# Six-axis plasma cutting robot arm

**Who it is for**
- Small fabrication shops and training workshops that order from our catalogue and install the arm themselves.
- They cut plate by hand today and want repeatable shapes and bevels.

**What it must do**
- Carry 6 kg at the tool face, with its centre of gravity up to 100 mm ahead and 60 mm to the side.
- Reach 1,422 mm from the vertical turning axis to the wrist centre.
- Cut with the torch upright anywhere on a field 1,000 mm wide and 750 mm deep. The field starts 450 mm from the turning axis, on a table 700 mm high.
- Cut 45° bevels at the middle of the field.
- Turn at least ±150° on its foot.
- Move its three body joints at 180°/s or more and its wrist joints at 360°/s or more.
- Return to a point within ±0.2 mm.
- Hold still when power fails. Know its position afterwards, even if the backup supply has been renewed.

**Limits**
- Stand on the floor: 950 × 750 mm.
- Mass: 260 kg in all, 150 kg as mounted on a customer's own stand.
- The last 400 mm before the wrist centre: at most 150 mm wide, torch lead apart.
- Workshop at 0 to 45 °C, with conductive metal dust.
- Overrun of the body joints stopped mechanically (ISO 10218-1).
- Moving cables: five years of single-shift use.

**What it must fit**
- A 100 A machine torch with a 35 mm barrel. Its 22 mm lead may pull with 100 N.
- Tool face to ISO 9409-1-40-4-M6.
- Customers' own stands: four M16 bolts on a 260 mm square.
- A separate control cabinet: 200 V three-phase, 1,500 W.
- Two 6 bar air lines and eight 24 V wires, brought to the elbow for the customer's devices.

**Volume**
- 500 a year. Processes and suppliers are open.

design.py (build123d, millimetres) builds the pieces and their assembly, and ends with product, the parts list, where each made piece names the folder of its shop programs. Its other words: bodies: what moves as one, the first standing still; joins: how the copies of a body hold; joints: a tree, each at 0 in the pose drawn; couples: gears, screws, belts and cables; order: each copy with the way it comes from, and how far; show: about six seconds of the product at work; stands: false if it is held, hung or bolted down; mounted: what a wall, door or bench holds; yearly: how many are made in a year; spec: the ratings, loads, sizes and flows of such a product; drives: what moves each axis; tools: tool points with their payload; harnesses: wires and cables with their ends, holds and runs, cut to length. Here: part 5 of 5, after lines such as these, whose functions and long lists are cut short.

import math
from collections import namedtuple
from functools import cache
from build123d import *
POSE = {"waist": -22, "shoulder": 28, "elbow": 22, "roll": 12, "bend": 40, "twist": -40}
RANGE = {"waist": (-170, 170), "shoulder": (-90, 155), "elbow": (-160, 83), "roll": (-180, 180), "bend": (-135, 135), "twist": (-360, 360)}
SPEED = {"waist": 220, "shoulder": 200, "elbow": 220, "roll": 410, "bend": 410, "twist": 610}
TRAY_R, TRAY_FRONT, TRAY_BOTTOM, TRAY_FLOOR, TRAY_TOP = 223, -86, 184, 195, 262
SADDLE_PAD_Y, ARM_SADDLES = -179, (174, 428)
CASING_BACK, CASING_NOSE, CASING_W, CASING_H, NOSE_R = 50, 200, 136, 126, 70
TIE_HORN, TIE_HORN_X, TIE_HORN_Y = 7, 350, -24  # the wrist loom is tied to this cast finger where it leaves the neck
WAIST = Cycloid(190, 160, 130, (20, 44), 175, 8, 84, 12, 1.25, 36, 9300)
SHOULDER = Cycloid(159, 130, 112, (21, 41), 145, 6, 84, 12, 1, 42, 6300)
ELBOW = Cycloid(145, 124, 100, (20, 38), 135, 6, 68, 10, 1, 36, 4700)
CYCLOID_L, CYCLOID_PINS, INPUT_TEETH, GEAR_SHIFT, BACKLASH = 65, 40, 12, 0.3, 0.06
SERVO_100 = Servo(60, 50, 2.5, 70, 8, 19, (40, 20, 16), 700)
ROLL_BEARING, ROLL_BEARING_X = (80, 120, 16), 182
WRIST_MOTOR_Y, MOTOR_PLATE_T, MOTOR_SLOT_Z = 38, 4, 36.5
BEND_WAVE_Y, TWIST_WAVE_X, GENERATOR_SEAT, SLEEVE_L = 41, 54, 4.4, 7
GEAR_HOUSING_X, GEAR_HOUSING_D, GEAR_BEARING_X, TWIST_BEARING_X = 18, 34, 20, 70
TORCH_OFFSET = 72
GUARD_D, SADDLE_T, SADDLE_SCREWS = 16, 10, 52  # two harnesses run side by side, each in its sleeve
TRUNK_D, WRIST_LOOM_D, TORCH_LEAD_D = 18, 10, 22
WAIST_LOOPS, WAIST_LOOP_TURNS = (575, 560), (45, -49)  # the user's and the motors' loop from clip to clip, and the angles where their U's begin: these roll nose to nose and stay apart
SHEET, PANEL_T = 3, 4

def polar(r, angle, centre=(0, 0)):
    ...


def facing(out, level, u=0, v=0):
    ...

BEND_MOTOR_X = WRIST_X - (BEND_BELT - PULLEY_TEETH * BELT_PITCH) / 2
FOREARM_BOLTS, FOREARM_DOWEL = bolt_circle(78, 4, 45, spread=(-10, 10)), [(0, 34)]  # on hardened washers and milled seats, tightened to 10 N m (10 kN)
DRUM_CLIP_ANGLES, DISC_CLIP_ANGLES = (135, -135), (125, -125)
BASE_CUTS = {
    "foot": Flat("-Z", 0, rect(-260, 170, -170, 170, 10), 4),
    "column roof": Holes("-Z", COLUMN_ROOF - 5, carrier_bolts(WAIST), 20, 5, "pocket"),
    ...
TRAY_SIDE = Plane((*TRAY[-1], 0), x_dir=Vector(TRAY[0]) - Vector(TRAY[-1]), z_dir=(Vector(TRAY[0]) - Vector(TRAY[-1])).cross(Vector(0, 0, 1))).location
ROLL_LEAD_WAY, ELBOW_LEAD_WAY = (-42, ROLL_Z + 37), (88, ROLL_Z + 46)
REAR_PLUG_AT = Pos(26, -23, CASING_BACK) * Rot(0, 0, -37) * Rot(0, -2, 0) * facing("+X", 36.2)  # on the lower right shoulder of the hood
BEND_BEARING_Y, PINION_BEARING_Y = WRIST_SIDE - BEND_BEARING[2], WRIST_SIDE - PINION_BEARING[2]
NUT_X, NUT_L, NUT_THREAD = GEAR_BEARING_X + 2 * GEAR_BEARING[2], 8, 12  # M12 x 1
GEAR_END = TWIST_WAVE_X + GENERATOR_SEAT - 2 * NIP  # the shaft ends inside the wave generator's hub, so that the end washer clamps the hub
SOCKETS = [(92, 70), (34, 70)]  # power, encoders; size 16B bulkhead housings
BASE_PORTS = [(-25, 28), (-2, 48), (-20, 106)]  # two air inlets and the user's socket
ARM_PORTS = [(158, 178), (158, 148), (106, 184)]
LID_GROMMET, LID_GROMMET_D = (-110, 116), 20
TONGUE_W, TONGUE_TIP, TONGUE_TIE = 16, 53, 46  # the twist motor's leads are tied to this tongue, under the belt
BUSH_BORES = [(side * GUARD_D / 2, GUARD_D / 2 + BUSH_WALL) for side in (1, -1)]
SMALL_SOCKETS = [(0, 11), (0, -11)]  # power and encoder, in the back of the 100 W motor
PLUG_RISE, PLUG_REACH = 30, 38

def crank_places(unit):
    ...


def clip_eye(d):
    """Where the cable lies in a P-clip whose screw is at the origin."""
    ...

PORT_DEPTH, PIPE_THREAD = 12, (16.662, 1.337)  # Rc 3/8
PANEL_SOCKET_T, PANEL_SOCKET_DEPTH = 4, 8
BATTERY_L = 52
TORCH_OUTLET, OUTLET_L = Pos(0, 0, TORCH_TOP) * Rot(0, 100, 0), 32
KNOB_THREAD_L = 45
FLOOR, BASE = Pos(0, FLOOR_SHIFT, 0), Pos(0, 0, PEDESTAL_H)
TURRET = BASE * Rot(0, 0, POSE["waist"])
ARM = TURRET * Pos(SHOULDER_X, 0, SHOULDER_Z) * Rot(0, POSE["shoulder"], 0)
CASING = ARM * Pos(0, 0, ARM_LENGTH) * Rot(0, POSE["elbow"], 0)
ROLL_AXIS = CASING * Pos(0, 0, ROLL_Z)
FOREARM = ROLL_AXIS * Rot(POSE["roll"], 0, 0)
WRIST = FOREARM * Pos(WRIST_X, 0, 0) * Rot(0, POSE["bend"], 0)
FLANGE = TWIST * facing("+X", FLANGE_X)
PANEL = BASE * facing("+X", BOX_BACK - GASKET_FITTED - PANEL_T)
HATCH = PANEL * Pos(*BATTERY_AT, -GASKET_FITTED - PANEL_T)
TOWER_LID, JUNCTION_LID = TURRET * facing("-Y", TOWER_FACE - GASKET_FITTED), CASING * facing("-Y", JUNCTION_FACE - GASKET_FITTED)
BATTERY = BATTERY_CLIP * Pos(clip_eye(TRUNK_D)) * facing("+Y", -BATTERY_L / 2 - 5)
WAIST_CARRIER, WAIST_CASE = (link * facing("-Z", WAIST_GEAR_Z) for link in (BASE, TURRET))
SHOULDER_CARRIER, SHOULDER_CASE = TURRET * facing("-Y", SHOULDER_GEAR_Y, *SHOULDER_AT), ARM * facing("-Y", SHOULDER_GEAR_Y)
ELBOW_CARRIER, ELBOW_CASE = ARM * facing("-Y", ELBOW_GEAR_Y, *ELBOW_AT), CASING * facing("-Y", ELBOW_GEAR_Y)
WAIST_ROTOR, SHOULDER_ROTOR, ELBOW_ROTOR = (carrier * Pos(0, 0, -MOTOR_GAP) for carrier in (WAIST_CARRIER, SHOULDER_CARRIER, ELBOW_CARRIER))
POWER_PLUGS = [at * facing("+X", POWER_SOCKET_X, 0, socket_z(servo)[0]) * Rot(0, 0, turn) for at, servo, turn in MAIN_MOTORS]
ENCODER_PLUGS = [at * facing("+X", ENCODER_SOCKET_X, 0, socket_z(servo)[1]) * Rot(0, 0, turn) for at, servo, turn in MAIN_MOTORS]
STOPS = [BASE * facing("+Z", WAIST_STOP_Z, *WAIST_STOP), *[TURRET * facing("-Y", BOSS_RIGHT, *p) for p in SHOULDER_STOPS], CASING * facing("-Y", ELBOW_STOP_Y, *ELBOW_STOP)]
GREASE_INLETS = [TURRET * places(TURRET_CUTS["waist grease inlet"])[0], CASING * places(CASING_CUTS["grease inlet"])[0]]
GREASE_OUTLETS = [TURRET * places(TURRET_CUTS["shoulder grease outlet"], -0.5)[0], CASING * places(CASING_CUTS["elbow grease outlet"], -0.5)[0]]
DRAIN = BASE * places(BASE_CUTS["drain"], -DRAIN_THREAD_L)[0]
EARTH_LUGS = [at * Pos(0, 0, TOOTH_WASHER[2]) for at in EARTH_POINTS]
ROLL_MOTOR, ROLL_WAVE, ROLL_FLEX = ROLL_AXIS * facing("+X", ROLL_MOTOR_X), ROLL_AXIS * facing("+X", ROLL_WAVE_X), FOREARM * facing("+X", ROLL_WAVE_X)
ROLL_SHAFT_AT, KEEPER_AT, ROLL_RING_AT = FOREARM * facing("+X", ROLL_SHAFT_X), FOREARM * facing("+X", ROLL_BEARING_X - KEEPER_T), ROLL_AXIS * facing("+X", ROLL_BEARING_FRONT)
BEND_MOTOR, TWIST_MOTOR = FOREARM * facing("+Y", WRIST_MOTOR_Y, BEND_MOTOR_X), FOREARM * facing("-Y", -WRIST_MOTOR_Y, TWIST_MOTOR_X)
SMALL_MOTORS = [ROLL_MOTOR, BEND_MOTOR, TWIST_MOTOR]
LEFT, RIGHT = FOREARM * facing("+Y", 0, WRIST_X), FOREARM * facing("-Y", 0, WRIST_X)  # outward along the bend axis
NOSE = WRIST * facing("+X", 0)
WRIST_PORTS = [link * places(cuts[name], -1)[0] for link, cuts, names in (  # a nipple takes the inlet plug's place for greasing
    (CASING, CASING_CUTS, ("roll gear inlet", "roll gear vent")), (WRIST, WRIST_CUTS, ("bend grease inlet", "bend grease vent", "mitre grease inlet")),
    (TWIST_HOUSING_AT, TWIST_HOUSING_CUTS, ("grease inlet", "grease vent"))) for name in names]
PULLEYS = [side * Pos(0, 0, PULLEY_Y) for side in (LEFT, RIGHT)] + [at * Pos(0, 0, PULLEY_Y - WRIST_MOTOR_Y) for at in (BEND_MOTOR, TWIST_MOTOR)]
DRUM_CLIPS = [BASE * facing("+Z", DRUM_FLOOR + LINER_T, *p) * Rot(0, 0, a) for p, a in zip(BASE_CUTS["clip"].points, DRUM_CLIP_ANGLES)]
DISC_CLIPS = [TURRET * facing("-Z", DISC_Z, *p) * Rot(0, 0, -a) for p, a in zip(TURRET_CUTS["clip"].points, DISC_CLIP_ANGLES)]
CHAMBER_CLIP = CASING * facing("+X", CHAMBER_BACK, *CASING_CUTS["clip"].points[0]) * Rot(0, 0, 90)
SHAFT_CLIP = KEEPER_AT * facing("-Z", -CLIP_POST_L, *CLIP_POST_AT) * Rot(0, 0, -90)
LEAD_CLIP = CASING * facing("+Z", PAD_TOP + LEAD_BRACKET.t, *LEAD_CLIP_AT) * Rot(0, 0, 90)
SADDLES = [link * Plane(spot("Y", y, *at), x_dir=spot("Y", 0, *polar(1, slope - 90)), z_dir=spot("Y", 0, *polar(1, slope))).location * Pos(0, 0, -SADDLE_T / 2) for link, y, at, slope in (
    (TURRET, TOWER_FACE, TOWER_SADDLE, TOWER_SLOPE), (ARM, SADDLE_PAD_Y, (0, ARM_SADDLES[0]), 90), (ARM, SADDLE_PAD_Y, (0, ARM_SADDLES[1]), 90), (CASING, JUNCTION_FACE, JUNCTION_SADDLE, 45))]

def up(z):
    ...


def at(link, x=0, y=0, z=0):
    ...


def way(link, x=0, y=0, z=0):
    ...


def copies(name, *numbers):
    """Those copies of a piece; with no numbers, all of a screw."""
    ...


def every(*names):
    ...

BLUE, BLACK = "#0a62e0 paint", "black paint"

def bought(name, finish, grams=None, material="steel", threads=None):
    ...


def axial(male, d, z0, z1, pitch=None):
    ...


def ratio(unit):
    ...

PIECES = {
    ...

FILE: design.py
    "Clamp knob": bought(f"round knob 34 with M6x{KNOB_THREAD_L} stud", "aluminium", 60, threads=axial(True, 6, 0, -KNOB_THREAD_L)),
    "Torch": bought("plasma machine torch 100 A, 35 mm barrel", "#1c2040 plastic", 520, "phenolic laminate"), "Torch nozzle": bought("plasma machine torch 100 A, 35 mm barrel", "copper", 90, "copper"),
}
PIECES["Bevel gear"]["threads"] = axial(True, NUT_THREAD, NUT_X + 1.7, NUT_X + NUT_L + 1, 1) + axial(False, 4, GEAR_END, GEAR_END - 9)
PIECES["Chamber liner"]["flexible"] = True  # it is curled up to pass the roll bearing's shoulder
PIECES["Bearing nut"]["threads"] = axial(False, NUT_THREAD, 0, NUT_L, 1)
for painted in ("Hub bolt", "Elbow carrier bolt", "Elbow case bolt", "Forearm bolt", "Side cover screw", "Twist housing screw", "Tower screw", "Lid screw", "Cover saddle screw",
                "Arm saddle screw", "Junction screw", "Rear cover screw", "Air port", "Main motor stator", "Main motor brake", "Hood screw", "Side plate screw", "Stop screw"):
    PIECES[painted]["finish"] = BLUE
PIECES["Foot bolt"]["finish"] = PIECES["Foot washer"]["finish"] = "blackened steel"


def motor_case(name, k):
    return [(f"{name} {part}", k) for part in ("stator", "brake", "encoder")]


def earth_point(*numbers):
    return [(f"Earth {part}", *numbers) for part in ("tooth washer", "stud")]


def lined_saddle(*numbers):
    return [("Cable saddle", *numbers), ("Saddle bush", *numbers)]


def keyed_pulley(k):
    """What goes on a shaft's end, in its order; a motor brings its own key."""
    return [*([("Pulley key", k), ("Pulley", k)] if k < 3 else [("Motor pulley", k - 2)]), ("Pulley washer", k), ("Pulley screw", k)]


MAIN_JOINTS = [("waist", WAIST, WAIST_CARRIER, "base", "turret"), ("shoulder", SHOULDER, SHOULDER_CARRIER, "turret", "turret"), ("elbow", ELBOW, ELBOW_CARRIER, "lower arm", "casing")]
INPUT_GEARS = {"waist": "Waist input gear-1", "shoulder": "Input gear-1", "elbow": "Input gear-2"}

BODIES = {
    "base": every("Floor plate", "Base", "Waist seal", "Waist reducer carrier"),
    "turret": every("Turret", "Waist reducer case", "Waist O-ring", "Waist case bolt", *motor_case("Main motor", 1), *motor_case("Shoulder motor", 1), ("Motor O-ring", 1, 2), ("Motor bolt", 1, 8),
                    ("Power plug", 1, 2), ("Encoder plug", 1, 2), ("Trunk clip", 3, 4), ("Clip screw", 3, 4), "Tray lid", "Lid screw", "Lid grommet", "Lifting lug", "Lug screw",
                    "Tower gasket", "Tower cover", "Tower screw", *lined_saddle(1), ("Cover saddle screw", 1, 2), "Shoulder reducer carrier", "Shoulder carrier bolt", "Pilot O-ring",
                    ("Stop pin", 2, 3), ("Stop sleeve", 2, 3), ("Stop screw", 2, 3), ("Grease nipple", 1), ("Outlet plug", 1), ("Carrier dowel", 2),
                    "Lead hood", "Hood screw", "Side plate", "Side plate screw", ("Main motor seal", 1), "Shoulder motor seal"),
    "lower arm": every("Lower arm", "Shoulder reducer case", "Shoulder O-ring", "Hub bolt", ("Grease plug", 1, 2), *lined_saddle(2, 3), "Arm saddle screw",
                       "Elbow reducer carrier", "Elbow carrier bolt", ("Face O-ring", 2), ("Carrier dowel", 3), *earth_point(3)),
    "casing": every("Elbow casing", "Elbow reducer case", "Elbow O-ring", "Elbow case bolt", *motor_case("Main motor", 2), ("Motor O-ring", 3), ("Motor bolt", 9, 12), ("Power plug", 3),
                    ("Encoder plug", 3), "Junction gasket", "Junction cover", "Junction screw", *lined_saddle(4), ("Cover saddle screw", 3, 4), ("Air port", 3, 4), ("User socket", 2), "Rear cover",
                    "Rear cover screw", "Casing grommet", ("Grease nipple", 2), "Vent screw", "Lead bracket", "Bracket bolt", "Torch lead clip", ("Clip screw", 5), *motor_case("Wrist motor", 1),
                    "Roll motor screw", "Roll housing", "Roll housing screw", "Roll circular spline", "Roll spline screw", "Roll shaft seal", "Roll bearing outer ring", ("Loom clip", 1),
                    "Chamber clip screw", "Roll bearing ring", "Roll bearing seal", "Roll ring screw", ("Stop pin", 4), ("Stop sleeve", 4), ("Stop screw", 4), ("Outlet plug", 2),
                    "Tail bearing outer ring", ("Port plug", 1, 2), "Chamber liner", "Blanking plug", ("Main motor seal", 2), "Roll motor seal"),
    "forearm": every("Forearm", "Forearm bolt", "Forearm dowel", "Roll shaft", "Roll flexspline", "Roll boss screw", "Roll bearing inner ring", "Roll keeper", "Keeper screw", "Clip post",
                     ("Loom clip", 2), "Clip post screw", ("Side cover", 1, 2), "Side cover screw", *motor_case("Wrist motor", 2), *motor_case("Wrist motor", 3), ("Motor plate", 1, 2),
                     "Wrist motor screw", "Motor plate screw", "Bend belt", "Twist belt", ("Input bearing outer ring", 1, 2), "Bend housing", "Pinion housing", "Cheek screw", "Bend input cap", "Input circlip",
                     "Bend circular spline", "Bend spline screw", "Left wrist bearing inner ring", "Right wrist bearing inner ring", "Left wrist shim", "Right wrist shim",
                     "Pinion bearing outer ring", "Tail bearing inner ring", ("Boss dowel", 1, 2)),
    "wrist": every("Wrist body", "Left wrist bearing outer ring", "Right wrist bearing outer ring", "Bend flexspline", "Bend boss screw", "Gear housing", "Gear housing screw",
                   ("Gear bearing outer ring", 1, 2), "Circlip", "Twist circular spline", "Twist spline screw", "Twist housing", "Twist housing screw", "Twist bearing outer ring",
                   "Twist bearing cover", "Bearing cover screw", "Flange seal", "Pilot bearing outer ring", ("Boss dowel", 3, 4), ("Port plug", 3, 7)),
    "flange": every("Tool flange", "Output shaft", "Twist bearing inner ring", "Twist flexspline", "Twist boss screw", "Tool dowel", "Torch post", "Tool bolt", "Torch holder", "Clamp knob",
                    "Post key", "End washer", "Post screw", "Torch clamp screw", "Torch", "Torch nozzle"),
    "waist rotor": every(("Main motor rotor", 1), "Waist input gear", ("Input gear screw", 1)),
    "shoulder rotor": every("Shoulder motor rotor", ("Input gear", 1), ("Input gear screw", 2)),
    "elbow rotor": every(("Main motor rotor", 2), ("Input gear", 2), ("Input gear screw", 3)),
    **{f"{name} crank {k}": copies(f"{name.title()} reducer crank", k) for name, *_ in MAIN_JOINTS for k in (1, 2)},
    "roll rotor": every(("Wrist motor rotor", 1), "Roll wave generator", ("Generator washer", 1), ("Generator screw", 1)),
    "bend rotor": every(("Wrist motor rotor", 2), *keyed_pulley(3)),
    "bend input": every("Bend input shaft", *keyed_pulley(1), ("Input bearing inner ring", 1), "Bend wave generator", "Generator sleeve",
                        "Pilot bearing inner ring", ("Generator washer", 2), ("Generator screw", 2)),
    "twist rotor": every(("Wrist motor rotor", 3), *keyed_pulley(4)),
    "twist pinion": every("Bevel pinion", *keyed_pulley(2), "Pulley spacer", ("Input bearing inner ring", 2), "Pinion bearing inner ring", "Pinion shim"),
    "twist input": every("Bevel gear", "Gear shim", ("Gear bearing inner ring", 1, 2), "Bearing nut", "Twist wave generator", ("Generator washer", 3), ("Generator screw", 3)),
}


def hinge(name, on, moves, link, axis=(0, 0, 1)):
    travel = {"range": [end - POSE[name] for end in RANGE[name]]} if name in RANGE else {}
    return {"name": name, "type": "hinge", "on": on, "moves": moves, "at": at(link), "axis": way(link, *axis), **travel}


X, Y = (1, 0, 0), (0, 1, 0)

JOINTS = [
    hinge("waist", "base", "turret", TURRET), hinge("shoulder", "turret", "lower arm", ARM, Y), hinge("elbow", "lower arm", "casing", CASING, Y),
    hinge("roll", "casing", "forearm", FOREARM * Pos(ROLL_BEARING_X, 0, 0), X), hinge("bend", "forearm", "wrist", WRIST, Y), hinge("twist", "wrist", "flange", FLANGE),
    *[hinge(f"{name} rotor", motor_on, f"{name} rotor", carrier) for name, _, carrier, _, motor_on in MAIN_JOINTS],
    *[hinge(f"{name} crank {k + 1}", on, f"{name} crank {k + 1}", carrier * Pos(*p)) for name, unit, carrier, on, _ in MAIN_JOINTS for k, p in enumerate(crank_places(unit))],
    hinge("roll rotor", "casing", "roll rotor", ROLL_MOTOR), hinge("bend input", "forearm", "bend input", LEFT * up(BEND_WAVE_Y)), hinge("bend rotor", "forearm", "bend rotor", BEND_MOTOR),
    hinge("twist input", "wrist", "twist input", NOSE * up(GEAR_BEARING_X)),
    hinge("twist pinion", "wrist", "twist pinion", RIGHT * up(PINION_BEARING_Y)),  # it runs in the forearm, on the bend axis; its turn is counted from the wrist
    hinge("twist rotor", "forearm", "twist rotor", TWIST_MOTOR),
]

# A crank turns once for each pin that passes; where the motor rides with the case, it turns once more than the spur stage gives
COUPLES = [
    *[{"follows": f"{name} crank {k}", "drive": name, "ratio": -CYCLOID_PINS, "between": [f"{name.title()} reducer crank-{k}", f"{name.title()} reducer case-1"], "unit": True}
      for name, *_ in MAIN_JOINTS for k in (1, 2)],
    *[{"follows": f"{name} rotor", "drive": f"{name} crank 1", "ratio": -(ratio(unit) - (on == motor_on)) / CYCLOID_PINS, "between": [INPUT_GEARS[name], f"{name.title()} reducer crank-1"]}
      for name, unit, _, on, motor_on in MAIN_JOINTS],
    {"follows": "roll rotor", "drive": "roll", "ratio": -80, "between": ["Roll wave generator-1", "Roll flexspline-1"], "unit": True},
    {"follows": "bend input", "drive": "bend", "ratio": -80, "between": ["Bend wave generator-1", "Bend flexspline-1"], "unit": True},
    {"follows": "bend rotor", "drive": "bend input", "between": ["Motor pulley-1", "Pulley-1"], "belt": "Bend belt-1"},
    {"follows": "twist input", "drive": "twist", "ratio": -50, "between": ["Twist wave generator-1", "Twist flexspline-1"], "unit": True},
    {"follows": "twist pinion", "drive": "twist input", "ratio": -1, "between": ["Bevel pinion-1", "Bevel gear-1"]},
    {"follows": "twist rotor", "drive": "twist pinion", "between": ["Motor pulley-2", "Pulley-2"], "belt": "Twist belt-1"},
]

# Rated and peak torque at the joint: the lesser of motor x ratio x efficiency and what the reducer bears.
# Efficiency is 0.8 for a cycloidal reducer, 0.7 for a strain-wave set, and 0.95 for a belt or the mitre gears.
# The main motors give their rated torque to 1500 rpm and their rated power from there on: top speed is for short moves, not for full load.
DRIVES = [{"joint": name, "by": [f"{motor} stator-{k}", f"{motor} rotor-{k}"], "rated": rated, "peak": peak, "speed": SPEED[name], "brake": True} for name, motor, k, rated, peak in (
    ("waist", "Main motor", 1, 275, 860), ("shoulder", "Shoulder motor", 1, 412, 1029), ("elbow", "Main motor", 2, 167, 412),
    ("roll", "Wrist motor", 1, 17.8, 53), ("bend", "Wrist motor", 2, 15, 29), ("twist", "Wrist motor", 3, 10, 23))]
DRIVES[-1]["with"] = "bend"

# The tray lid, the side plate, the rear cover, the side covers and the flanges of the roll and wrist housings are bedded in liquid gasket, which is left off
JOINS = [
    ["Pedestal tube-1", "Floor plate-1", "weld"], ["Top plate-1", "Pedestal tube-1", "weld"],  # MIG fillets all round
    *[[pin, "Top plate-1", "press"] for pin in copies("Base dowel", 1, 2)], ["Forearm dowel-1", "Roll shaft-1", "press"], ["Tool dowel-1", "Tool flange-1", "press"],
    *[[standoff, "Battery plate-1", "press"] for standoff in copies("Standoff", 1, 2, 3, 4)], ["Battery-1", "Battery clip-1", "clamp"],
    *[[f"Stop sleeve-{k}", f"Stop pin-{k}", "glue"] for k in (1, 2, 3, 4)],
    ["Floor liner-1", "Base-1", "glue"], ["Well liner-1", "Base-1", "glue"], ["Chamber liner-1", "Elbow casing-1", "glue"],  # the film is self-adhesive
    *[[f"Main motor seal-{k}", f"Main motor stator-{k}", "press"] for k in (1, 2)],
    ["Shoulder motor seal-1", "Shoulder motor stator-1", "press"], ["Roll motor seal-1", "Wrist motor stator-1", "press"],
    ["Roll shaft seal-1", "Elbow casing-1", "press"], ["Roll bearing seal-1", "Roll bearing ring-1", "press"], ["Flange seal-1", "Twist bearing cover-1", "press"],
    ["Left wrist bearing outer ring-1", "Wrist body-1", "press"], ["Right wrist bearing outer ring-1", "Wrist body-1", "press"],
    ["Tail bearing outer ring-1", "Elbow casing-1", "press"], ["Input bearing outer ring-2", "Pinion housing-1", "press"], ["Pinion bearing inner ring-1", "Bevel pinion-1", "press"],
    ["Input bearing inner ring-1", "Bend input shaft-1", "press"], ["Pilot bearing inner ring-1", "Bend input shaft-1", "press"],
    # Retaining compound of medium strength takes up the play of the rings that slide on, and lets go under the jacking screws
    ["Input bearing inner ring-2", "Bevel pinion-1", "glue"], ["Left wrist bearing inner ring-1", "Bend housing-1", "glue"], ["Right wrist bearing inner ring-1", "Pinion housing-1", "glue"],
    *[[f"Carrier dowel-{k}", f"{link}-1", "press"] for k, link in enumerate(("Base", "Turret", "Lower arm"), 1)],
    *[[f"Boss dowel-{k}", "Roll shaft-1" if k < 3 else "Wrist body-1", "press"] for k in (1, 2, 3, 4)],
    ["Pulley key-1", "Bend input shaft-1", "press"], ["Pulley key-2", "Bevel pinion-1", "press"],
    ["Post key-1", "Torch post-1", "press"], ["Torch holder-1", "Torch post-1", "clamp"], ["Torch-1", "Torch holder-1", "clamp"],
]


def put(link, travel, *names):
    """A step that comes along the z of that place: from above it if travel is positive."""
    moved = [name for name in names if name[0] == "@"] or every(*names)
    return {"put": moved, "from": way(link, z=math.copysign(1, travel)), "travel": abs(travel)}


def stack(link, travel, *names):
    return [put(link, travel, name) for name in names]


def sideways(link, rise, name, shifts):
    """Copies that come in from the side, each by its own shift, and then down the z of that place."""
    return [{"put": [f"{name}-{k + 1}"], "path": [way(link, z=rise), way(link, *shift)]} for k, shift in enumerate(shifts)]


def bench(name, first, *then):
    return {"group": name, "steps": [{"put": every(*first)}, *then]}


def motor(name, k):
    return [*motor_case(name, k), (f"{name} rotor", k)]


def bearing(name, k=1):
    return [(f"{name} inner ring", k), (f"{name} outer ring", k)]


def main_motor_bench(joint, name, k, number, link, gear):
    return bench(f"{joint} motor", [*motor(name, k), (f"{name} seal", k)], *stack(link, 60, ("Motor O-ring", number), gear, ("Input gear screw", number)))


def reducer_bench(name, link, travel, carrier_ring):
    return bench(f"{name.lower()} reducer", [f"{name} reducer case", f"{name} reducer carrier", (f"{name} reducer crank", 1, 2)],
                 put(link, travel, f"{name} O-ring"), put(link, -travel, carrier_ring))


def stop(k):
    return stack(STOPS[k - 1], 95, ("Stop pin", k), ("Stop screw", k), ("Stop sleeve", k))


def fit_pulley(k):
    return stack(PULLEYS[k - 1], 20, *keyed_pulley(k))


def wrist_motor_bench(joint, k, link):
    return bench(f"{joint} motor", motor("Wrist motor", k + 1), put(link, 30, ("Motor plate", k)), put(link, -90, ("Wrist motor screw", 4 * k - 3, 4 * k)),
                 *fit_pulley(k + 2))


ORDER = [
    {"put": ["Floor plate-1"]}, *stack(BASE, 40, "Pedestal tube", "Top plate", ("Base dowel", 1, 2)), put(BASE, 120, ("Floor anchor", 1, 4)),
    reducer_bench("Waist", WAIST_CASE, -30, ("Face O-ring", 1)),
    bench("base", ["Base"], *stack(BASE, 180, ("Carrier dowel", 1), "Floor liner", "Well liner", "Waist seal", ("Trunk clip", 1, 2), ("Clip screw", 1, 2)), *stop(1), put(DRAIN, 190, "Drain pipe")),
    bench("waist", ["Turret"], put(GREASE_INLETS[0], 120, ("Grease nipple", 1)), put(GREASE_OUTLETS[0], 20, ("Outlet plug", 1)),
          *stack(BASE, -70, "@waist reducer", "Waist case bolt", ("Trunk clip", 3, 4), ("Clip screw", 3, 4), "@base"), put(BASE, -140, "Waist carrier bolt")),
    put(BASE, 40, "@waist"),
    *[step for name in ("Foot washer", "Foot bolt") for step in sideways(BASE, 40, name, [(0, 2 * y) for _, y in BASE_CUTS["foot bolts"].points])],
    main_motor_bench("waist", "Main motor", 1, 1, WAIST_ROTOR, "Waist input gear"),
    {"put": ["@waist motor"], "path": [way(TURRET, z=20), way(TURRET, -10, 0, 23), way(TURRET, -20, 0, 9), way(TURRET, z=400)]},
    put(TURRET, 360, ("Motor bolt", 1, 4)),
    reducer_bench("Shoulder", SHOULDER_CASE, 30, "Pilot O-ring"), *stack(SHOULDER_CASE, 60, ("Carrier dowel", 2), "@shoulder reducer"), *stop(2), *stop(3),
    main_motor_bench("shoulder", "Shoulder motor", 1, 2, SHOULDER_ROTOR, ("Input gear", 1)),
    *stack(SHOULDER_CASE, -70, "Shoulder carrier bolt", "@shoulder motor", ("Motor bolt", 5, 8)),
    bench("lower arm", ["Lower arm"], put(ELBOW_CASE, -30, ("Carrier dowel", 3))),
    *stack(SHOULDER_CASE, 160, "@lower arm", "Hub bolt"),
    # These two saddles ride in on the harness as it is drawn through the arm
    *[bench(f"saddle {k}", [("Cable saddle", k)], put(SADDLES[k - 1] * facing("-Y", 0), 30, ("Saddle bush", k))) for k in (2, 3)],
    *[{"put": [f"@saddle {k}"], "path": [way(ARM, y=24), way(ARM, z=503 - z), way(ARM, y=-80)]} for k, z in zip((2, 3), ARM_SADDLES)],
    *stack(SHOULDER_CASE, 80, "Arm saddle screw", *earth_point(3), *lined_saddle(1)),
    reducer_bench("Elbow", ELBOW_CASE, -30, ("Face O-ring", 2)), main_motor_bench("elbow", "Main motor", 2, 3, ELBOW_ROTOR, ("Input gear", 2)),
    bench("elbow", ["Elbow casing"], *stack(ELBOW_CASE, 50, "@elbow reducer", "Elbow case bolt"), *stop(4), put(GREASE_OUTLETS[1], 20, ("Outlet plug", 2)),
          *stack(ELBOW_CASE, -70, "@elbow motor", ("Motor bolt", 9, 12))),
    put(ELBOW_CASE, -40, "@elbow"), *stack(ELBOW_CASE, 60, "Elbow carrier bolt", ("Grease plug", 1, 2), *lined_saddle(4)),
    put(ROLL_MOTOR, -30, *bearing("Tail bearing")), put(ROLL_MOTOR, -30, "Roll shaft seal"), *stack(ROLL_MOTOR, 160, "Chamber liner", ("Loom clip", 1), "Chamber clip screw"),
    bench("roll shaft", ["Roll shaft"], put(ROLL_MOTOR, -160, *bearing("Roll bearing")), *stack(ROLL_MOTOR, -160, ("Boss dowel", 1, 2), "Roll keeper", "Keeper screw", "Clip post", ("Loom clip", 2), "Clip post screw")),
    *stack(ROLL_MOTOR, 160, "@roll shaft", "Roll bearing ring", "Roll bearing seal", "Roll ring screw", "Forearm dowel"),
    bench("roll housing", ["Roll housing"], *stack(ROLL_MOTOR, 40, "Roll circular spline", "Roll spline screw")),
    bench("roll motor", motor("Wrist motor", 1), *stack(ROLL_MOTOR, 20, "Roll motor seal", "Roll wave generator", ("Generator washer", 1), ("Generator screw", 1))),
    *stack(ROLL_MOTOR, -90, "Roll flexspline", "Roll boss screw", "@roll housing", "Roll housing screw", "@roll motor", "Roll motor screw"),
    bench("bevel gear", ["Gear housing"], *[put(NOSE, 40, *bearing("Gear bearing", k)) for k in (1, 2)], put(NOSE, 30, "Circlip"), *stack(NOSE, -50, "Gear shim", "Bevel gear"), put(NOSE, 30, "Bearing nut")),
    bench("tool flange", ["Tool flange"], put(FLANGE, 20, "Tool dowel")),  # pressed while the flange lies on the anvil, so that no bearing takes the force
    bench("twist output", ["Twist housing"], put(NOSE, 20, *bearing("Twist bearing")), put(NOSE, 20, "@tool flange"),
          *stack(NOSE, -40, "Output shaft", "Twist flexspline", "Twist boss screw", "Twist circular spline", "Twist spline screw"),
          *stack(NOSE, 30, "Twist bearing cover", "Flange seal", "Bearing cover screw")),
    bench("wrist", ["Wrist body"], put(LEFT, 20, ("Boss dowel", 3, 4)), put(LEFT, 20, *bearing("Left wrist bearing")), put(RIGHT, 20, *bearing("Right wrist bearing")),
          *stack(NOSE, 60, "@bevel gear", "Gear housing screw", "Twist wave generator", ("Generator washer", 3), ("Generator screw", 3), "@twist output", "Twist housing screw")),
    bench("bend input", ["Bend input cap"], put(LEFT, -20, *bearing("Input bearing", 1)), *stack(LEFT, -30, "Input circlip", "Bend input shaft", "Bend wave generator", "Generator sleeve"),
          put(LEFT, -20, *bearing("Pilot bearing")), *stack(LEFT, -20, ("Generator washer", 2), ("Generator screw", 2)), *fit_pulley(1)),
    bench("pinion shaft", ["Bevel pinion"], put(RIGHT, 40, "Pinion shim"), put(RIGHT, 40, *bearing("Pinion bearing")), put(RIGHT, 40, "Pulley spacer")),
    bench("pinion", ["Pinion housing"], put(RIGHT, 20, *bearing("Input bearing", 2)), *stack(RIGHT, -50, "Right wrist shim", "@pinion shaft"),
          *fit_pulley(2)),
    wrist_motor_bench("bend", 1, BEND_MOTOR), wrist_motor_bench("twist", 2, TWIST_MOTOR),
    bench("forearm", ["Forearm"], put(NOSE, 110, "@wrist"),
          *stack(LEFT, 110, "Left wrist shim", "Bend housing", ("Cheek screw", 1, 4), "Bend flexspline", "Bend boss screw", "Bend circular spline", "@bend input", "Bend spline screw"),
          *stack(RIGHT, 110, "@pinion", ("Cheek screw", 5, 8))),
    put(ROLL_MOTOR, 40, "@forearm"), *sideways(ROLL_SHAFT_AT, 35, "Forearm bolt", [(3 * u, 3 * v) for u, v in FOREARM_BOLTS]),
    put(LEFT, 110, "@bend motor"), put(RIGHT, 110, "@twist motor"), *stack(LEFT, 30, "Bend belt", ("Motor plate screw", 1, 2)), *stack(RIGHT, 30, "Twist belt", ("Motor plate screw", 3, 4)),
    *[{"put": every(part), "path": [way(BASE, z=20), way(BASE, x=-90)]} for part in earth_point(1, 2)],
    *[put(link, 12, ("Port plug", k + 1)) for k, link in enumerate(WRIST_PORTS)],
    *stack(ELBOW_CASE, -30, "Casing grommet", ("Grease nipple", 2)), put(CASING, 30, "Vent screw"),
    *[put(link, 20, (name, k + 1)) for name, links in (("Power plug", POWER_PLUGS), ("Encoder plug", ENCODER_PLUGS)) for k, link in enumerate(links)],
    bench("junction cover", ["Junction cover"], *stack(ELBOW_CASE, 20, ("Air port", 3, 4), ("User socket", 2))),
    *stack(SHOULDER_CASE, 60, "Tower gasket", "Tower cover", "Tower screw", "Junction gasket", "@junction cover", "Junction screw", "Cover saddle screw"), *stack(TURRET * TRAY_SIDE, 20, "Side plate", "Side plate screw"),
    *stack(BASE, 40, "Tray lid", "Lid grommet", "Lid screw", "Lead hood", "Hood screw", "Lifting lug", "Lug screw"),
    bench("connector plate", ["Connector plate"], *stack(PANEL, -40, ("Cabinet socket", 1, 2), "Socket screw", ("Air port", 1, 2), ("User socket", 1), "Drain grommet")),
    bench("battery plate", ["Battery plate"], put(PANEL, -20, ("Standoff", 1, 4)), *stack(PANEL, 20, "Battery board", "Board screw", "Battery clip"), put(BATTERY, 60, "Battery"),
          put(PANEL, 30, "Battery clip screw")),
    *stack(PANEL, -40, "Connector gasket", "@connector plate", "Panel screw", "Drain cap", "Battery gasket", "@battery plate", "Hatch screw"),
    *stack(ROLL_MOTOR, -140, "Rear cover", "Rear cover screw"), put(ROLL_AXIS * facing("-X", CASING_BACK) * REAR_PLUG_AT, 15, "Blanking plug"),
    *stack(LEFT, 30, ("Side cover", 1), ("Side cover screw", 1, 6)), *stack(RIGHT, 30, ("Side cover", 2), ("Side cover screw", 7, 12)),
    *stack(CASING, 30, "Lead bracket", "Bracket bolt", "Torch lead clip", ("Clip screw", 5)),
    bench("torch", ["Torch holder"], put(FLANGE, -180, "Torch", "Torch nozzle"), put(FLANGE * facing("-Y", 0), 60, "Torch clamp screw")),
    *stack(FLANGE, 80, "Torch post", "Tool bolt"), put(FLANGE * facing("+X", 0), 20, "Post key"), put(FLANGE, 80, "@torch"),
    put(FLANGE * facing("-Y", 0), 60, "Clamp knob"), *stack(FLANGE, 30, "End washer", "Post screw"),
]

# Electrics. The six servo drives, the brake outputs, the contactors, the fuses and the two-channel stop circuit are in the controller's cabinet.
#   200 V three-phase, from each drive through the power socket: waist 3.8 A, shoulder 6.9 A, elbow 3.8 A; roll, bend and twist 0.9 A each
#   24 V from the cabinet's brake outputs through the power socket: 0.4 A to each main brake, 0.25 A to each wrist brake; without it they hold
#   5 V 0.15 A and one data pair for each encoder, from its drive through the signal socket, in a screened cable; its screen has a contact of its own in every plug,
#   from the encoder's case to the drive's earth
#   3.6 V under 1 mA from the battery through its board to the signal socket, and on in the same cables to the encoders
#   Protective earth through the power socket to a stud in the base, to one on the lower arm, and to each motor's frame, which earths turret, casing and forearm;
#   the signal socket's shell has its own stud. No wire goes into the wrist body
#   The user's eight wires (24 V 1 A) and two air lines (6 bar) run from the base to the junction box. The torch lead (100 A, air) comes from the plasma source.

def end(copy, by, link, point, out, **more):
    return {"on": copy, "by": by, "at": at(link, *point), "out": way(link, *out), **{key: way(link, *value) if isinstance(value, tuple) else value for key, value in more.items()}}


def hold(link, point, along, by):
    """A hold by that copy, or a breakout that rides with that body."""
    return {"body" if by in BODIES else "by": by, "at": at(link, *point), "along": way(link, *along)}


def tie(link, point, along, to):
    return {"tie": to, "at": at(link, *point), "along": way(link, *along)}


def lead(link, *points):
    return [at(link, *point) for point in points]


def rolling_loop(link, r, start, turn, finish, low, high):
    """A U that lies on a cylinder about z: along the low level from `start` to `turn` degrees, over, and back along the high level."""
    sense, bend = math.copysign(1, turn - start), (high - low) / 2
    course = [(start + (turn - start) * k / 4, low) for k in range(1, 5)]
    course += [(turn + sense * math.degrees(bend / r) * math.sin(k * math.pi / 6), low + bend - bend * math.cos(k * math.pi / 6)) for k in range(1, 6)]
    course += [(turn + (finish - turn) * k / 4, high) for k in range(4)]
    return [at(link, *polar(r, angle), z) for angle, z in course]


Z, DOWN = (0, 0, 1), (0, 0, -1)


def run(cover, *via):
    return {"via": list(via), "cover": cover}


def trunk(k):
    """Holds and runs from the connector box to the junction box. The two harnesses roll round the waist in opposite loops, and share the saddles."""
    side = (1, -1)[k]
    across = side * GUARD_D / 2
    holds = {
        "box": hold(BASE, (-122, -side * 38, (66, 36)[k]), (0, -side, 0.2), "base"),
        "drum clip": hold(DRUM_CLIPS[k], clip_eye(TRUNK_D), Y, f"Trunk clip-{k + 1}"), "disc clip": hold(DISC_CLIPS[k], clip_eye(TRUNK_D), Y, f"Trunk clip-{k + 3}"),
        "tray": hold(TURRET, (-122, -side * 42, 216), (0, -side, 0.25), "turret"),
        **{f"saddle {n}": hold(link, (*BUSH_BORES[k], SADDLE_T / 2), Z, f"Saddle bush-{n}") for n, link in enumerate(SADDLES, 1)},
    }
    loop = rolling_loop(BASE, 120, DRUM_CLIP_ANGLES[k], WAIST_LOOP_TURNS[k] + POSE["waist"] / 2, DISC_CLIP_ANGLES[k] + POSE["waist"], 25, 165)
    elbow = [(x + across, y, z) for x, y, z in ((0, -186, 480), (10, -218, 540), (60, -205, 612), (115, -168, 668))]
    return holds, [run("braid", "box", (140, 132)[k], "drum clip"), run("sleeve", "drum clip", WAIST_LOOPS[k], *loop, "disc clip"),
                   run("braid", "disc clip", 169, *lead(TURRET, (-104, side * 62, 171), (side * 8 - 120, side * 10, 194)), "tray"),
                   run("sleeve", "saddle 1", 374, *lead(ARM, (across - 4, -176, 0)), "saddle 2", 256, "saddle 3", 400, *lead(ARM, *elbow), "saddle 4")]


# The user's harness: two air hoses and a signal cable. Rubber tape packs it out to 18 mm in the waist's clips and to the sleeve's 16 mm in the saddles
USER_HOLDS, USER_RUNS = trunk(0)
USER_ENDS = {}
for k, (name, piece, low, high, by) in enumerate([("air A", "Air port", 1, 3, "fitting"), ("air B", "Air port", 2, 4, "fitting"), ("user", "User socket", 1, 2, "solder")]):
    USER_ENDS[f"{name} in"] = end(f"{piece}-{low}", by, PANEL, (*BASE_PORTS[k], PORT_DEPTH), Z)
    USER_ENDS[f"{name} out"] = end(f"{piece}-{high}", by, JUNCTION_LID, (*ARM_PORTS[k], SHEET - PORT_DEPTH), DOWN)
USER_RUNS += [  # the tails in the base are long enough to hold the connector plate 120 off the box
    ["air A in", 200, *lead(BASE, (-190, -38, 30), (-165, -76, 45), (-135, -76, 66)), "box"],
    ["air B in", 200, *lead(BASE, (-192, -20, 52), (-174, -66, 62), (-140, -76, 74)), "box"],
    ["user in", 185, *lead(BASE, (-198, -38, 104), (-170, -72, 96), (-136, -72, 82)), "box"],
    run("sleeve", "tray", 285, *lead(TURRET, (-112, -110, 212), (-60, -148, 205), (0, -164, 228)), "saddle 1"),
    ["saddle 4", 198, *lead(CASING, (150, -140, 150), (162, -95, 150), (160, -82, 178), (158, -120, 184)), "air A out"],
    ["saddle 4", 225, *lead(CASING, (148, -140, 172), (152, -100, 190), (158, -84, 162), (158, -120, 146)), "air B out"],
    ["saddle 4", 185, *lead(CASING, (146, -135, 168), (128, -100, 188), (106, -125, 186)), "user out"],
]
USER_CABLES = [*({"kind": "black PU hose 6x4", "d": 6, "from": f"{name} in", "to": f"{name} out"} for name in ("air A", "air B")),
               {"kind": "8x0.25 ETFE robot cable", "d": 4.2, "from": "user in", "to": "user out", "amps": 1}]

# The motors' harness, and the wrist loom that plugs into it in the junction box: power, brakes and encoders
AXES = list(POSE)
MOTOR_WIRE = {"waist": ("AWG18", 3.8), "shoulder": ("AWG16", 6.9), "elbow": ("AWG18", 3.8), "roll": ("AWG22", 0.9), "bend": ("AWG22", 0.9), "twist": ("AWG22", 0.9)}
ENDS = {name: end("Connector plate-1", "heavy-duty 72", PANEL, (*p, PANEL_SOCKET_DEPTH), Z, drawn=f"Cabinet socket-{k + 1}", amps=10, fitted_in_place=True, keyed="coding pins")
        for k, (name, p) in enumerate(zip(("power", "signal"), SOCKETS))}
for k, (name, out) in enumerate((("earth", Y), ("screen earth", X), ("arm earth", (-0.3, -0.95, 0)))):
    ENDS[name] = end(f"Earth stud-{k + 1}", "ring M5", EARTH_LUGS[k], (0, 0, 0), out, row=Z)
ENDS["backup"] = {"board": "Battery board-1", "ref": "J3"}
for k, (name, unit) in enumerate(zip(AXES, ("Main motor {}-1", "Shoulder motor {}-1", "Main motor {}-2"))):
    ENDS[f"{name} power"] = end(unit.format("brake"), "M23 6", POWER_PLUGS[k], (PLUG_REACH, 0, PLUG_RISE), X, drawn=f"Power plug-{k + 1}", fitted_in_place=True)
    ENDS[f"{name} encoder"] = end(unit.format("encoder"), "M17 7", ENCODER_PLUGS[k], (PLUG_REACH, 0, PLUG_RISE), X, drawn=f"Encoder plug-{k + 1}", fitted_in_place=True)
LOOM_ENDS = {}
for k, (name, link) in enumerate(zip(AXES[3:], SMALL_MOTORS)):
    for what, by, p in zip(("power", "encoder"), ("JST XA 6", "JST PA 7"), SMALL_SOCKETS):
        (LOOM_ENDS if k else ENDS)[f"{name} {what}"] = end(f"Wrist motor encoder-{k + 1}", by, link, (*p, -sum(SERVO_100.lengths)), DOWN, row=Y, exit=(-1, 0, 0), fitted_in_place=not k)
for what, by, point in (("power", "Micro-Fit 2x6", (116, -84, 152)), ("encoder", "Micro-Fit 2x7", (116, -98, 152))):
    for ends, side, other in ((ENDS, 1, "Wrist loom"), (LOOM_ENDS, -1, "Motors")):
        ends[f"wrist {what}"] = {"by": by, "body": "casing", "at": at(CASING, *point), "out": way(CASING, side, 0, -side), "row": way(CASING, 1, 0, 1), "mates": f"{other}.wrist {what}"}

HOLDS, RUNS = trunk(1)
HOLDS |= {
    "lid": hold(TURRET, (*LID_GROMMET, TRAY_TOP + 2), Z, "Lid grommet-1"), "mast": hold(TURRET, (LID_GROMMET[0] + 2, LID_GROMMET[1], TRAY_TOP + 20), (0.3, 0, 1), "turret"),
    "junction": hold(CASING, (135, -149, 167), (1, 1, 1), "casing"), "window": hold(CASING, (100, -72, 196), (-0.4, 1, 0), "casing"),
    "casing grommet": hold(CASING, (ELBOW_LEAD_WAY[0], CASING_W / 2 - 5, ELBOW_LEAD_WAY[1]), Y, "Casing grommet-1"),
    "elbow fork": hold(CASING, (96, 112, 168), (0, 0.2, -1), "casing"), "roll fork": hold(ROLL_AXIS, (-15, -44, 18), (-1, 0, -0.3), "casing"),
}
RUNS += [
    run("braid", "power", 185, *lead(BASE, (-190, 88, 86), (-150, 78, 104), (-118, 74, 76)), "box"),
    run("braid", "signal", 180, *lead(BASE, (-196, 46, 62), (-172, 80, 44), (-136, 76, 40)), "box"),
    run("braid", "backup", 185, *lead(BASE, (-200, -70, 100), (-196, -25, 92), (-194, 14, 88)), "signal"),
    ["earth", 170, *lead(BASE, (-207, 72, 19), (-190, 110, 30), (-185, 115, 60), (-205, 98, 66)), "power"],
    ["screen earth", 185, *lead(BASE, (-175, -50, 19), (-160, -10, 22), (-165, 20, 45), (-195, 30, 66)), "signal"],
    ["saddle 3", 115, *lead(ARM, (0, -160, 462), (14, -122, 495)), "arm earth"],
    run("braid", "tray", 105, "lid", 18, "mast"),
    *[run("sleeve", "mast", length, name) for name, length in (("waist power", 100), ("waist encoder", 116), ("shoulder power", 225), ("shoulder encoder", 250))],
    run("braid", "tray", 520, *lead(TURRET, (-150, 78, 226), (-190, 48, 230), (-185, -30, 232), (-125, -105, 232), (-65, -150, 228), (-10, -165, 240)), "saddle 1"),
    run("braid", "saddle 4", 30, "junction", 96, "window"),
    run("braid", "junction", 140, *lead(CASING, (152, -118, 168), (166, -96, 140), (148, -85, 124)), "wrist power"),
    run("braid", "junction", 160, *lead(CASING, (152, -128, 172), (168, -122, 142), (152, -104, 120)), "wrist encoder"),
    run("sleeve", "window", 145, *lead(CASING, (88, 0, 204)), "casing grommet", 70, *lead(CASING, (90, 98, 196)), "elbow fork"),
    run("sleeve", "elbow fork", 100, "elbow power"), run("sleeve", "elbow fork", 125, "elbow encoder"),
    run("braid", "window", 138, *lead(CASING, (76, -45, 192), (50, -42, 192), (20, -42, 186)), "roll fork"),
]
LOOM_HOLDS = {
    "window": hold(CASING, (87, -58, 182), (0, 1, 0.2), "casing"),
    "chamber clip": hold(CHAMBER_CLIP, clip_eye(WRIST_LOOM_D), Y, "Loom clip-1"), "shaft clip": hold(SHAFT_CLIP, clip_eye(WRIST_LOOM_D), Y, "Loom clip-2"),
    "neck": tie(FOREARM, (TIE_HORN_X, TIE_HORN_Y + 9, 0), X, "Forearm-1"),
}
LOOM_RUNS = [
    run("braid", "window", 68, "chamber clip"), run("sleeve", "chamber clip", 285, *rolling_loop(ROLL_AXIS * facing("+X", 0), 47, 90, -2, 90 + POSE["roll"], 70.5, 149.5), "shaft clip"),
    run("braid", "shaft clip", 262, *lead(FOREARM, (150, -24, 38), (158, -28, 12), (178, -22, 0), (195, -20, 0), (235, -12, 0)), "neck"),
]
for what, tail, (_, z) in zip(("power", "encoder"), (46, 59), SMALL_SOCKETS):
    RUNS.append(run("braid", "roll fork", 95, *lead(ROLL_AXIS, (-52, -42, z), (-66, -22, z)), f"roll {what}"))
    LOOM_HOLDS[f"twist {what} tie"] = tie(FOREARM, (BEND_MOTOR_X + TONGUE_TIE, WRIST_MOTOR_Y + 1, 1.05 * z), (1, 0.5, 0), "Motor plate-1")
    LOOM_RUNS += [run("braid", f"wrist {what}", tail, "window"), run("braid", "neck", 73, *lead(FOREARM, (372, -39, -z)), f"bend {what}"),
                  run("braid", "neck", 145, *lead(FOREARM, (388, -8, 2.9 * z), (424, 14, 2.8 * z)), f"twist {what} tie", 38, f"twist {what}")]


def motor_wires(name, start, first, finish, last=0):
    """One motor's six wires, from the pins after `first` of one plug to those after `last` of the other."""
    size, amps = MOTOR_WIRE[name]
    brake_amps = 0.4 if name in AXES[:3] else 0.25
    wires = [("U", f"{size} flex red", amps), ("V", f"{size} flex white", amps), ("W", f"{size} flex blue", amps), ("PE", f"{size} flex green-yellow", 0),
             ("brake +24V", "AWG22 flex brown", brake_amps), ("brake 0V", "AWG22 flex black", brake_amps)]
    return [[f"{name} {net}", f"{start}.{first + pin}", f"{finish}.{last + pin}", wire, current] for pin, (net, wire, current) in enumerate(wires, 1)]


# The wrist loom rolls in the narrow roll chamber. It is made of thin jacketed cables, which may flex on 24 mm (7.5 diameters) and are springy enough to keep the loop round
TRUNK_CABLE, LOOM_CABLE = {"kind": "7x0.14 screened twisted-pair robot cable", "d": 4.4}, {"kind": "7x0.08 screened twisted-pair ETFE robot cable", "d": 3.2}


def motor_cables(name, start, first, finish):
    """The same six wires in two jackets: phases and earth, and the brake."""
    cores = [[net, a.split(".")[1], b.split(".")[1], wire.split()[-1], amps] for net, a, b, wire, amps in motor_wires(name, start, first, finish)]
    return [{"kind": f"{len(part)}x0.25 ETFE robot cable", "d": LOOM_CABLE["d"], "from": start, "to": finish, "cores": part} for part in (cores[:4], cores[4:])]


def encoder_cable(name, start, first, finish, last=0, cable=TRUNK_CABLE):
    """Three pairs, and the screen's drain wire on the seventh pin."""
    cores = [(f"{name} +5V", "red", 0.15), (f"{name} 0V", "black", 0.15), (f"{name} data+", "blue", 0.02), (f"{name} data-", "white", 0.02),
             ("VBAT", "orange", 0.001), ("GND", "grey", 0.001), (f"{name} screen", "green", 0)]
    return {**cable, "from": start, "to": finish,
            "cores": [[net, str(first + pin), str(last + pin), colour, current] for pin, (net, colour, current) in enumerate(cores, 1)]}


WIRES = [["PE", "power.72", "earth.1", "AWG14 flex green-yellow", 0], ["PE", "signal.72", "screen earth.1", "AWG16 flex green-yellow", 0],
         ["arm PE", "power.37", "arm earth.1", "AWG16 flex green-yellow", 0]]
CABLES, LOOM_CABLES = [], []

for k, name in enumerate(AXES):
    plug, place = (name, 0) if f"{name} power" in ENDS else ("wrist", k - 4)
    WIRES += motor_wires(name, "power", 6 * k, f"{plug} power", 6 * place)
    CABLES.append(encoder_cable(name, "signal", 7 * k, f"{plug} encoder", 7 * place))
    WIRES += [["VBAT", f"backup.{k + 7}", f"signal.{7 * k + 5}", "AWG26 red", 0.001], ["GND", f"backup.{k + 1}", f"signal.{7 * k + 6}", "AWG26 black", 0.001]]
    if plug == "wrist":
        LOOM_CABLES += motor_cables(name, "wrist power", 6 * place, f"{name} power")
        LOOM_CABLES.append(encoder_cable(name, "wrist encoder", 7 * place, f"{name} encoder", cable=LOOM_CABLE))

# The two long harnesses go into the waist's clips before base and turret are joined, and are led on as each link is added.
# The wrist loom goes into its clips before the roll shaft is pushed home, and through the neck as the forearm is bolted on.
# Each of these holds is closed, and each plug put in, after the piece named with it.
CLOSED_BY = {"saddle 1": "Cover saddle screw-1", "saddle 2": "Arm saddle screw-1", "saddle 3": "Arm saddle screw-3", "saddle 4": "Cover saddle screw-3",
             "disc clip": "Clip screw-3", "chamber clip": "Chamber clip screw-1", "shaft clip": "Clip post screw-1",
             "neck": "Forearm bolt-1", "twist power tie": "@bend motor", "twist encoder tie": "@bend motor", **{name: "@twist motor" for name in LOOM_ENDS if "on" in LOOM_ENDS[name]}}
for holds in (HOLDS, USER_HOLDS, LOOM_HOLDS, LOOM_ENDS):
    for name in holds.keys() & CLOSED_BY.keys():
        holds[name]["after"] = CLOSED_BY[name]

HARNESSES = [
    {"name": "Motors", "after": "Trunk clip-4", "ends": ENDS, "holds": HOLDS, "runs": RUNS, "wires": WIRES, "cables": CABLES},
    {"name": "Wrist loom", "after": "Loom clip-1", "ends": LOOM_ENDS, "holds": LOOM_HOLDS, "runs": LOOM_RUNS, "cables": LOOM_CABLES},
    {"name": "User lines", "after": "Trunk clip-3", "ends": USER_ENDS, "holds": USER_HOLDS, "runs": USER_RUNS, "cables": USER_CABLES},
    {"name": "Battery lead", "after": "Battery clip screw-1",
     "ends": {"cell": end("Battery-1", "lead", BATTERY, (0, 0, BATTERY_L), Z), "board": {"board": "Battery board-1", "ref": "J1"}},
     "runs": [{"via": ["cell", 110, *lead(HATCH, (-31, -12, 22), (-26, 6, 36), (-14, 19, 36)), "board"], "cover": "twisted"}],
     "wires": [["CELL1", "cell.1", "board.1", "AWG26 red", 0.001], ["GND", "cell.2", "board.2", "AWG26 black", 0.001]]},
    # The lead comes with the torch and goes on to the plasma source; with it fitted, the controller limits bend and twist.
    # It is cut long for the whole twist
    {"name": "Torch lead",
     "ends": {"torch": end("Torch-1", "lead", FLANGE * Pos(TORCH_OFFSET, 0, 0) * TORCH_OUTLET, (0, 0, OUTLET_L), Z),
              "source": {"by": "open", "body": "casing", "at": at(LEAD_CLIP, *clip_eye(TORCH_LEAD_D) + (0, 70, 8)), "out": way(LEAD_CLIP, 0, -1, -0.25)}},
     "holds": {"clip": hold(LEAD_CLIP, clip_eye(TORCH_LEAD_D), Y, "Torch lead clip-1")},
     "runs": [run("sleeve", "torch", 1140, *lead(FOREARM, (580, 118, -90), (528, 112, -160), (510, 65, -215), (490, 10, -242), (440, -25, -250), (378, -25, -228), (322, 8, -192), (268, 58, -150),
                                                 (203, 135, -75), (150, 172, -20), (80, 185, 40)), "clip", 71, "source")],
     "wires": [*(["electrode", f"torch.{k}", f"source.{k}", "6 mm2 silicone black", 17] for k in range(1, 7)), ["pilot arc", "torch.7", "source.7", "2.5 mm2 silicone red", 2]],
     "cables": [{"kind": "black PU hose 10x6.5", "d": 10, "from": "torch", "to": "source"}]},
]

SHOW = [{"move": dict(zip(AXES, angles)), "seconds": seconds} for *angles, seconds in (
    (2, 14, -23, -12, 10, 0, 0.7), (18, 12, -21, -12, 9, -30, 0.9), (25, -6, 9, -36, -7, -60, 0.8), (-4, -4, 7, 12, -2, -20, 0.9),
    (10, -25, -15, 45, -45, 60, 0.7), (170, -28, -30, -12, -60, 90, 1.1), (0, 0, 0, 0, 0, 0, 1.3))]

product = {
    "name": "Six-axis plasma cutting robot arm",
    "yearly": 500,
    "pieces": PIECES,
    "bodies": BODIES,
    "joins": JOINS,
    "joints": JOINTS,
    "couples": COUPLES,
    "drives": DRIVES,
    "tools": [{"on": "Tool flange-1", "at": at(FLANGE), "payload_kg": 6}],
    "harnesses": HARNESSES,
    "order": ORDER,
    "show": SHOW,
    "stands": False,  # anchored: a fast stop at full stretch would tip the pedestal
    "mounted": ["Floor plate-1", *copies("Floor anchor", 1, 2, 3, 4)],
    "spec": {"grams": 228000,
             "volts": 200, "watts": 1500, "mates": [["Tool flange-1", "PCD 40"], ["Base-1", "holes 260"]]},
}
